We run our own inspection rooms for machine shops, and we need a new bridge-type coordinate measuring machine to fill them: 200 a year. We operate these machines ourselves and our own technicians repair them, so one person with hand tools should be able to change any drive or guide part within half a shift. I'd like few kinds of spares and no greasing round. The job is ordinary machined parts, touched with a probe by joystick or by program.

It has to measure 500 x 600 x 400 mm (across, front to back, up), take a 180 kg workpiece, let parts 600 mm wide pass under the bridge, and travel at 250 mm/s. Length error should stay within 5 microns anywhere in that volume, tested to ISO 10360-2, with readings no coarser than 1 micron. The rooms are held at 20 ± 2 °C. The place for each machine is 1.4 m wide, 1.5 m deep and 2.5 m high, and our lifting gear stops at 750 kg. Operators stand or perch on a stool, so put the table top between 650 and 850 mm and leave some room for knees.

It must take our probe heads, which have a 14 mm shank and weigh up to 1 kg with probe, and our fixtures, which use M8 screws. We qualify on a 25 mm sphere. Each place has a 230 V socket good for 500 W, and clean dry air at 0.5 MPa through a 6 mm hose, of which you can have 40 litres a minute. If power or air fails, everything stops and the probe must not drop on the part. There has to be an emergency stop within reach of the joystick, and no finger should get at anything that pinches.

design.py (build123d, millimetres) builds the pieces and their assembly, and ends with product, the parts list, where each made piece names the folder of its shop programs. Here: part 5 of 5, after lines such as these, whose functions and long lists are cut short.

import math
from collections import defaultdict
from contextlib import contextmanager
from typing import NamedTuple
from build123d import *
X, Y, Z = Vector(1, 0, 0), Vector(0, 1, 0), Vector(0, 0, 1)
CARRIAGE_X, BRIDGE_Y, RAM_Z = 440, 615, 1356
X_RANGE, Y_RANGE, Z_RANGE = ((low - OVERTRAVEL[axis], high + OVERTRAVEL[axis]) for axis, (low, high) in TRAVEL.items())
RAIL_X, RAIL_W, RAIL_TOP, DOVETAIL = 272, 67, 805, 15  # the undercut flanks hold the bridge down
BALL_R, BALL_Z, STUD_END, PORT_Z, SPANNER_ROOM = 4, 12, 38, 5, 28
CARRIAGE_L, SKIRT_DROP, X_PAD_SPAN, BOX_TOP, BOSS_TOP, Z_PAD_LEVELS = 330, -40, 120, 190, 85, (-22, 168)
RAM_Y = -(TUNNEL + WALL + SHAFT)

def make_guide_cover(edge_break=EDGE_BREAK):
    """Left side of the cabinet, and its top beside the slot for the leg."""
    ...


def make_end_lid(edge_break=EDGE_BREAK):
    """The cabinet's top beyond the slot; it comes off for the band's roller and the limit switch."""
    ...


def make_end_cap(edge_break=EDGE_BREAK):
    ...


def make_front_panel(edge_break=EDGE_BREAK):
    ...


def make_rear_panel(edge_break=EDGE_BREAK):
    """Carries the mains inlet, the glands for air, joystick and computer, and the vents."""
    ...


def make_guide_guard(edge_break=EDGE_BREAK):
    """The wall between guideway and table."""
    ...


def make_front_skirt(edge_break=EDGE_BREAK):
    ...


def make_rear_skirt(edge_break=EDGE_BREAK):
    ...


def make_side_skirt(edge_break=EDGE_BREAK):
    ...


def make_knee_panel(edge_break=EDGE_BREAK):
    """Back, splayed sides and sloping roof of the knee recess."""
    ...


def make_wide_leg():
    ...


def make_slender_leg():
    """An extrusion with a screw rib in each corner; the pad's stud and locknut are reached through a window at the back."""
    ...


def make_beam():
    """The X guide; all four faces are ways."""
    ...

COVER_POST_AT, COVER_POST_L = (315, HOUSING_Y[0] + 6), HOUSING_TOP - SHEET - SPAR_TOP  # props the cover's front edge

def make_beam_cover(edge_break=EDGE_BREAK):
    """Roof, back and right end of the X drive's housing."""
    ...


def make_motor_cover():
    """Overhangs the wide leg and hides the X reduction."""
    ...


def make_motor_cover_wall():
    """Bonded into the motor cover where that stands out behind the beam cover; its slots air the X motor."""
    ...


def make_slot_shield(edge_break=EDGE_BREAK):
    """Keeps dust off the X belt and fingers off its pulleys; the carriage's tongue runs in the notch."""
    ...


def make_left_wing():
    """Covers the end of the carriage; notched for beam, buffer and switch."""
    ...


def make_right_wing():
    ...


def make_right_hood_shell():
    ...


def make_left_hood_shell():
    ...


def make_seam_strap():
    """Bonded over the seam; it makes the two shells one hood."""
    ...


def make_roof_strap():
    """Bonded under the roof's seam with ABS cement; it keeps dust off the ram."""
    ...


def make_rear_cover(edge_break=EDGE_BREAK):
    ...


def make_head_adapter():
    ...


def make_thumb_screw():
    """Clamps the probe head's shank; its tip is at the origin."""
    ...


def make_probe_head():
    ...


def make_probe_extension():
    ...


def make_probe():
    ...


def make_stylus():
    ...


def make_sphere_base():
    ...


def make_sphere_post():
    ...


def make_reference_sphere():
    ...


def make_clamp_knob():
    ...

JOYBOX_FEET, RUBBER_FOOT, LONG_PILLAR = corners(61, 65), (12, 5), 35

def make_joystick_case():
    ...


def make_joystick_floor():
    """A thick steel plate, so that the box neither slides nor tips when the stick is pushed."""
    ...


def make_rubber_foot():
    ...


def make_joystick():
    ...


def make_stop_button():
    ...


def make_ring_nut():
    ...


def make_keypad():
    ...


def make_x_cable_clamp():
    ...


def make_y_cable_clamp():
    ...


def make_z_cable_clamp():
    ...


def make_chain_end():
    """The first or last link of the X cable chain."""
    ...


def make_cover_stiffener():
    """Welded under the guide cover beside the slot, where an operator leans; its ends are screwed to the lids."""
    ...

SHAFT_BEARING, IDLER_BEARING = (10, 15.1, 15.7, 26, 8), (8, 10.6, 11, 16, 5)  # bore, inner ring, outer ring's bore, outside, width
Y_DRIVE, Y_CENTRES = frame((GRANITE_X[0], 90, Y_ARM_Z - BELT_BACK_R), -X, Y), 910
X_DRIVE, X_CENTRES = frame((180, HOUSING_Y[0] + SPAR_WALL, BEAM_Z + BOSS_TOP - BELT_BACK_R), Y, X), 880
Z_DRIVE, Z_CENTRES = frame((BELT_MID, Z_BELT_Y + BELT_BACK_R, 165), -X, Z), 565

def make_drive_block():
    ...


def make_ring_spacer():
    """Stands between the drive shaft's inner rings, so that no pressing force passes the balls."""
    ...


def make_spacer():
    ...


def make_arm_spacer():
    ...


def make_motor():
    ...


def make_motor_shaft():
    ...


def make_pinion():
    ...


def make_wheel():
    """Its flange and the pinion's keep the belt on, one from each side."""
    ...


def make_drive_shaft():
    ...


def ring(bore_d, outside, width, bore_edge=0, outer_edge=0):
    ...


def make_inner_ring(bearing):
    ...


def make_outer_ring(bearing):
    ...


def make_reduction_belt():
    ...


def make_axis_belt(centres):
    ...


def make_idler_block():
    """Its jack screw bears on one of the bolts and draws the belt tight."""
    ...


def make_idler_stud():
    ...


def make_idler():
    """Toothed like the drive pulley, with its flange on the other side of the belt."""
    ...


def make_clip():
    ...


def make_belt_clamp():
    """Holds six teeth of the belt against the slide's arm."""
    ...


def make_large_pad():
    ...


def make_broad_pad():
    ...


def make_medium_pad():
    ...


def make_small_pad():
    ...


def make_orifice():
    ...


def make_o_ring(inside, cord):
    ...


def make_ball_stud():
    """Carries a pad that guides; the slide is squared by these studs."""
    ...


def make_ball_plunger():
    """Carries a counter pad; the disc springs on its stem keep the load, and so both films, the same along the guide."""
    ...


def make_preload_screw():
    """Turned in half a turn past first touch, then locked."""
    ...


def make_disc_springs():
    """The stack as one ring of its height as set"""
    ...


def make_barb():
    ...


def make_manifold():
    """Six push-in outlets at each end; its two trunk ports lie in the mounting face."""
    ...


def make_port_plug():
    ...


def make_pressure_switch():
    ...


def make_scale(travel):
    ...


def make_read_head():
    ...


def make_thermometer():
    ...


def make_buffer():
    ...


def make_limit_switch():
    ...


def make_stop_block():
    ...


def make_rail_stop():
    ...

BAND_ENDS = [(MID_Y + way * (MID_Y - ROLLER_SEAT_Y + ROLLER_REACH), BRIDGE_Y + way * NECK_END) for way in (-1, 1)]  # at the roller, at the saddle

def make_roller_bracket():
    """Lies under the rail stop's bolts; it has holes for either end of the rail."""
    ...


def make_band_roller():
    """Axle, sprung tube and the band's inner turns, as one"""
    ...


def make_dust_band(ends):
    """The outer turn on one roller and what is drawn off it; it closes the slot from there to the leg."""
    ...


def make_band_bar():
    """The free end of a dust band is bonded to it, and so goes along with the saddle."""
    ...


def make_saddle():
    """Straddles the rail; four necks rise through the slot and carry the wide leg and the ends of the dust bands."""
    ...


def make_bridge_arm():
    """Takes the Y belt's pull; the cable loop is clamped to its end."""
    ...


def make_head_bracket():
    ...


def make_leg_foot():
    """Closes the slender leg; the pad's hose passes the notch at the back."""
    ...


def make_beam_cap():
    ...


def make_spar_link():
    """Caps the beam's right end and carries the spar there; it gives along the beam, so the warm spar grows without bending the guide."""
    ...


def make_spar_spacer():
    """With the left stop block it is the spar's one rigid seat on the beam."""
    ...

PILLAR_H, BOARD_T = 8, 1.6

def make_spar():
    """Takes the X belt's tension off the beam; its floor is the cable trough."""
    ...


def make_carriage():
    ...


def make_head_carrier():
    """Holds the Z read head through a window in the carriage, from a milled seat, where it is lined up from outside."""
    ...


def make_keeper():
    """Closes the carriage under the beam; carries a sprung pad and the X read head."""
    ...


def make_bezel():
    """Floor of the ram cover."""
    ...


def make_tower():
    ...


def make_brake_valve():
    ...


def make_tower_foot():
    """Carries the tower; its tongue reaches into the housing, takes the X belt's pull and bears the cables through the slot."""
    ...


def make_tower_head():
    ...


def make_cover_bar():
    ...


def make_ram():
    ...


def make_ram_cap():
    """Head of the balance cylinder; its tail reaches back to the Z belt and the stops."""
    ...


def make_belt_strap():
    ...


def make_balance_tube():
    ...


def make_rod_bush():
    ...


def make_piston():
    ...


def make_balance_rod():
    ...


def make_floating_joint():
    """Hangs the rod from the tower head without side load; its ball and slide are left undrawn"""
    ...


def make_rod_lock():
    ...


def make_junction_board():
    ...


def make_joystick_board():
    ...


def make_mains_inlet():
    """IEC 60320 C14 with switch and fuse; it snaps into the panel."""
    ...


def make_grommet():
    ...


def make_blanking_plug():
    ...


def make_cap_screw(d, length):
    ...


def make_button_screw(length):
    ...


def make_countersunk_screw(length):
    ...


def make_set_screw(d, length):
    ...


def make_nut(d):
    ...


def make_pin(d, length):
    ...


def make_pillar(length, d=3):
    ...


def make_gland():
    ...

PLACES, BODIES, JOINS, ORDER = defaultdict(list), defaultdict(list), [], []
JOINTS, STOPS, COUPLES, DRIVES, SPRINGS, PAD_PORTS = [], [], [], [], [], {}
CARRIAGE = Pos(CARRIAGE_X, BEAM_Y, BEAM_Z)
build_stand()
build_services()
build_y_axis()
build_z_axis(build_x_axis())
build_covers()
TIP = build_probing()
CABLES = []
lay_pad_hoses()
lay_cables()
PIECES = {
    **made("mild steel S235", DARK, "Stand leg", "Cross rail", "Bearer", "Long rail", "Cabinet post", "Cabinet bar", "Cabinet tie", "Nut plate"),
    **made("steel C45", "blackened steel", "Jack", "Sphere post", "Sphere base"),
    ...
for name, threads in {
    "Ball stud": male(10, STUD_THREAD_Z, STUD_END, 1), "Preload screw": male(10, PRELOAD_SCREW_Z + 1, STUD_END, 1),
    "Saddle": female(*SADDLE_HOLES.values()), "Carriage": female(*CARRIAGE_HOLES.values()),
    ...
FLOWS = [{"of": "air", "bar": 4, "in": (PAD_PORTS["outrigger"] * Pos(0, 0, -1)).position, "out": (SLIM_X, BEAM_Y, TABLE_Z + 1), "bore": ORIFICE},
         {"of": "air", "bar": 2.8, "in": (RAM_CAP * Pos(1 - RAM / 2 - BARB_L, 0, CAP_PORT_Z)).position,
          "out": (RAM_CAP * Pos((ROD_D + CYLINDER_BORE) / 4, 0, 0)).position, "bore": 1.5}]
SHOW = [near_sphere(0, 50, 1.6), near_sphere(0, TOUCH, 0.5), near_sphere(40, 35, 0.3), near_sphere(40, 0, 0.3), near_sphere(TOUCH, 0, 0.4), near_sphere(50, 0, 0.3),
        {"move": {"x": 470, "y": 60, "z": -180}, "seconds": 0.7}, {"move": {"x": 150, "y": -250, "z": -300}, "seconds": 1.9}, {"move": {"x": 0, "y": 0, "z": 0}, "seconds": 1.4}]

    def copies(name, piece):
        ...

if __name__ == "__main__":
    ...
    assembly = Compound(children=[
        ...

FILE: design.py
        *copies("Y scale", make_scale(Y_RANGE)),  # Y scale
        *copies("Thermometer", make_thermometer()),  # Thermometer
        *copies("Large pad", make_large_pad()),  # Large pad
        *copies("Broad pad", make_broad_pad()),  # Broad pad
        *copies("Orifice", make_orifice()),  # Orifice
        *copies("Pad ring", make_o_ring(2 * BALL_R, 1)),  # Pad ring
        *copies("Barb", make_barb()),  # Barb
        *copies("Saddle", make_saddle()),  # Saddle
        *copies("Manifold", make_manifold()),  # Manifold
        *copies("Port plug", make_port_plug()),  # Port plug
        *copies("Pressure switch", make_pressure_switch()),  # Pressure switch
        *copies("Brake valve", make_brake_valve()),  # Brake valve
        *copies("X cable clamp", make_x_cable_clamp()),  # X cable clamp
        *copies("Y cable clamp", make_y_cable_clamp()),  # Y cable clamp
        *copies("Z cable clamp", make_z_cable_clamp()),  # Z cable clamp
        *copies("Chain end", make_chain_end()),  # Chain end
        *copies("Head bracket", make_head_bracket()),  # Head bracket
        *copies("Head carrier", make_head_carrier()),  # Head carrier
        *copies("Read head", make_read_head()),  # Read head
        *copies("Spacer", make_spacer()),  # Spacer
        *copies("Arm spacer", make_arm_spacer()),  # Arm spacer
        *copies("Bridge arm", make_bridge_arm()),  # Bridge arm
        *copies("Dowel", make_pin(6, 20)),  # Dowel
        *copies("Wide leg", make_wide_leg()),  # Wide leg
        *copies("Ball stud", make_ball_stud()),  # Ball stud
        *copies("Preload screw", make_preload_screw()),  # Preload screw
        *copies("Disc springs", make_disc_springs()),  # Disc springs
        *copies("Ball plunger", make_ball_plunger()),  # Ball plunger
        *copies("Stud nut", make_nut(10)),  # Stud nut
        *copies("Medium pad", make_medium_pad()),  # Medium pad
        *copies("Rail stop", make_rail_stop()),  # Rail stop
        *copies("Limit switch", make_limit_switch()),  # Limit switch
        *copies("Switch nut", make_nut(8)),  # Switch nut
        *copies("Buffer", make_buffer()),  # Buffer
        *copies("Drive block", make_drive_block()),  # Drive block
        *copies("Inner ring 6000", make_inner_ring(SHAFT_BEARING)),  # Inner ring 6000
        *copies("Outer ring 6000", make_outer_ring(SHAFT_BEARING)),  # Outer ring 6000
        *copies("Drive shaft", make_drive_shaft()),  # Drive shaft
        *copies("Ring spacer", make_ring_spacer()),  # Ring spacer
        *copies("Wheel", make_wheel()),  # Wheel
        *copies("Motor", make_motor()),  # Motor
        *copies("Motor shaft", make_motor_shaft()),  # Motor shaft
        *copies("Pinion", make_pinion()),  # Pinion
        *copies("Reduction belt", make_reduction_belt()),  # Reduction belt
        *copies("Idler block", make_idler_block()),  # Idler block

        *copies("Idler stud", make_idler_stud()),  # Idler stud
        *copies("Idler", make_idler()),  # Idler
        *copies("Inner ring 688", make_inner_ring(IDLER_BEARING)),  # Inner ring 688
        *copies("Outer ring 688", make_outer_ring(IDLER_BEARING)),  # Outer ring 688
        *copies("Clip", make_clip()),  # Clip
        *copies("Washer M6", ring(6.4, 12, 1.6)),  # Washer M6
        *copies("Y belt", make_axis_belt(Y_CENTRES)),  # Y belt
        *copies("Belt clamp", make_belt_clamp()),  # Belt clamp
        *copies("Beam", make_beam()),  # Beam
        *copies("Slender leg", make_slender_leg()),  # Slender leg
        *copies("Leg foot", make_leg_foot()),  # Leg foot
        *copies("Beam cap", make_beam_cap()),  # Beam cap
        *copies("Carriage", make_carriage()),  # Carriage
        *copies("Keeper", make_keeper()),  # Keeper
        *copies("X scale", make_scale(X_RANGE)),  # X scale
        *copies("Stop block", make_stop_block()),  # Stop block
        *copies("Spar", make_spar()),  # Spar
        *copies("Spar spacer", make_spar_spacer()),  # Spar spacer
        *copies("Spar link", make_spar_link()),  # Spar link
        *copies("Grommet", make_grommet()),  # Grommet
        *copies("Cover post", make_pillar(COVER_POST_L, 4)),  # Cover post
        *copies("Slot shield", make_slot_shield()),  # Slot shield
        *copies("Pillar", make_pillar(PILLAR_H)),  # Pillar
        *copies("Long pillar", make_pillar(LONG_PILLAR)),  # Long pillar
        *copies("Junction board", make_junction_board()),  # Junction board
        *copies("X belt", make_axis_belt(X_CENTRES)),  # X belt
        *copies("Small pad", make_small_pad()),  # Small pad
        *copies("Ram", make_ram()),  # Ram
        *copies("Z scale", make_scale(Z_RANGE)),  # Z scale
        *copies("Tower", make_tower()),  # Tower
        *copies("Tower foot", make_tower_foot()),  # Tower foot
        *copies("Z belt", make_axis_belt(Z_CENTRES)),  # Z belt
        *copies("Ram cap", make_ram_cap()),  # Ram cap
        *copies("Balance tube", make_balance_tube()),  # Balance tube
        *copies("Belt strap", make_belt_strap()),  # Belt strap
        *copies("Rod lock", make_rod_lock()),  # Rod lock
        *copies("Balance rod", make_balance_rod()),  # Balance rod
        *copies("Piston", make_piston()),  # Piston
        *copies("Rod bush", make_rod_bush()),  # Rod bush
        *copies("Floating joint", make_floating_joint()),  # Floating joint
        *copies("Nut M6", make_nut(6)),  # Nut M6
        *copies("Tower head", make_tower_head()),  # Tower head
        *copies("Cover bar", make_cover_bar()),  # Cover bar
        *copies("Bezel", make_bezel()),  # Bezel
        *copies("Head adapter", make_head_adapter()),  # Head adapter
        *copies("Roller bracket", make_roller_bracket()),  # Roller bracket
        *copies("Band roller", make_band_roller()),  # Band roller
        *copies("Band bar", make_band_bar()),  # Band bar
        *copies("Front dust band", make_dust_band(BAND_ENDS[0])),  # Front dust band
        *copies("Rear dust band", make_dust_band(BAND_ENDS[1])),  # Rear dust band
        *copies("Guide guard", make_guide_guard()),  # Guide guard
        *copies("Knee panel", make_knee_panel()),  # Knee panel
        *copies("Front skirt", make_front_skirt()),  # Front skirt
        *copies("Rear skirt", make_rear_skirt()),  # Rear skirt
        *copies("Side skirt", make_side_skirt()),  # Side skirt
        *copies("Guide cover", make_guide_cover()),  # Guide cover
        *copies("Cover stiffener", make_cover_stiffener()),  # Cover stiffener
        *copies("Front panel", make_front_panel()),  # Front panel
        *copies("Rear panel", make_rear_panel()),  # Rear panel
        *copies("Mains inlet", make_mains_inlet()),  # Mains inlet
        *copies("Gland", make_gland()),  # Gland
        *copies("Gland nut", make_nut(12)),  # Gland nut
        *copies("End cap", make_end_cap()),  # End cap
        *copies("End lid", make_end_lid()),  # End lid
        *copies("Blanking plug", make_blanking_plug()),  # Blanking plug
        *copies("Motor cover", make_motor_cover()),  # Motor cover
        *copies("Motor cover wall", make_motor_cover_wall()),  # Motor cover wall
        *copies("Beam cover", make_beam_cover()),  # Beam cover
        *copies("Left wing", make_left_wing()),  # Left wing
        *copies("Right wing", make_right_wing()),  # Right wing
        *copies("Rear cover", make_rear_cover()),  # Rear cover
        *copies("Left hood shell", make_left_hood_shell()),  # Left hood shell
        *copies("Right hood shell", make_right_hood_shell()),  # Right hood shell
        *copies("Seam strap", make_seam_strap()),  # Seam strap
        *copies("Roof strap", make_roof_strap()),  # Roof strap
        *copies("Probe head", make_probe_head()),  # Probe head
        *copies("Probe extension", make_probe_extension()),  # Probe extension
        *copies("Probe", make_probe()),  # Probe
        *copies("Stylus", make_stylus()),  # Stylus
        *copies("Thumb screw", make_thumb_screw()),  # Thumb screw
        *copies("Sphere base", make_sphere_base()),  # Sphere base
        *copies("Clamp knob", make_clamp_knob()),  # Clamp knob
        *copies("Sphere post", make_sphere_post()),  # Sphere post
        *copies("Reference sphere", make_reference_sphere()),  # Reference sphere
        *copies("Joystick case", make_joystick_case()),  # Joystick case
        *copies("Joystick", make_joystick()),  # Joystick
        *copies("Ring nut", make_ring_nut()),  # Ring nut
        *copies("Stop button", make_stop_button()),  # Stop button
        *copies("Keypad", make_keypad()),  # Keypad
        *copies("Joystick floor", make_joystick_floor()),  # Joystick floor
        *copies("Joystick board", make_joystick_board()),  # Joystick board
        *copies("Rubber foot", make_rubber_foot()),  # Rubber foot
        *copies("Button screw M4x10", make_button_screw(10)),  # Button screw M4x10
        *copies("Button screw M4x6", make_button_screw(6)),  # Button screw M4x6
        *copies("Button screw M4x8", make_button_screw(8)),  # Button screw M4x8
        *copies("Cap screw M3x10", make_cap_screw(3, 10)),  # Cap screw M3x10
        *copies("Cap screw M3x12", make_cap_screw(3, 12)),  # Cap screw M3x12
        *copies("Cap screw M3x16", make_cap_screw(3, 16)),  # Cap screw M3x16
        *copies("Cap screw M3x20", make_cap_screw(3, 20)),  # Cap screw M3x20
        *copies("Cap screw M3x6", make_cap_screw(3, 6)),  # Cap screw M3x6
        *copies("Cap screw M3x8", make_cap_screw(3, 8)),  # Cap screw M3x8
        *copies("Cap screw M4x12", make_cap_screw(4, 12)),  # Cap screw M4x12
        *copies("Cap screw M4x16", make_cap_screw(4, 16)),  # Cap screw M4x16
        *copies("Cap screw M4x20", make_cap_screw(4, 20)),  # Cap screw M4x20
        *copies("Cap screw M4x30", make_cap_screw(4, 30)),  # Cap screw M4x30
        *copies("Cap screw M5x20", make_cap_screw(5, 20)),  # Cap screw M5x20
        *copies("Cap screw M6x20", make_cap_screw(6, 20)),  # Cap screw M6x20
        *copies("Cap screw M6x25", make_cap_screw(6, 25)),  # Cap screw M6x25
        *copies("Cap screw M6x40", make_cap_screw(6, 40)),  # Cap screw M6x40
        *copies("Cap screw M6x45", make_cap_screw(6, 45)),  # Cap screw M6x45
        *copies("Cap screw M6x50", make_cap_screw(6, 50)),  # Cap screw M6x50
        *copies("Cap screw M6x60", make_cap_screw(6, 60)),  # Cap screw M6x60
        *copies("Cap screw M8x25", make_cap_screw(8, 25)),  # Cap screw M8x25
        *copies("Countersunk screw M6x75", make_countersunk_screw(75)),  # Countersunk screw M6x75
        *copies("Set screw M3x5", make_set_screw(3, 5)),  # Set screw M3x5
        *copies("Set screw M4x8", make_set_screw(4, 8)),  # Set screw M4x8
        *copies("Set screw M5x20", make_set_screw(5, 20)),  # Set screw M5x20
    ])

    product = {
        "name": "Bridge coordinate measuring machine",
        "yearly": 200,
        "pieces": PIECES,
        "bodies": BODIES,
        "joins": JOINS,
        "joints": [
            {"name": "y", "type": "slide", "on": "base", "moves": "bridge", "at": (RAIL_X, BRIDGE_Y, RAIL_TOP), "axis": Y, "range": Y_RANGE},
            {"name": "x", "type": "slide", "on": "bridge", "moves": "carriage", "at": CARRIAGE.position, "axis": X, "range": X_RANGE},
            {"name": "z", "type": "slide", "on": "carriage", "moves": "ram", "at": (CARRIAGE * Pos(0, RAM_Y, sum(Z_PAD_LEVELS) / 2)).position, "axis": Z, "range": Z_RANGE},
            *JOINTS],
        "stops": STOPS,
        "couples": COUPLES,
        "springs": SPRINGS,
        "drives": DRIVES,
        "tools": [{"on": "Stylus-1", "at": TIP, "payload_kg": 1}],
        "cables": CABLES,
        "order": ORDER,
        "show": SHOW,
        "carries": [{"on": ["Granite-1"], "newtons": 1800}],
        "spec": {"grams": 605000, "size": [1220, 1290, 2262], "volts": 230, "watts": 500, "flows": FLOWS},
    }
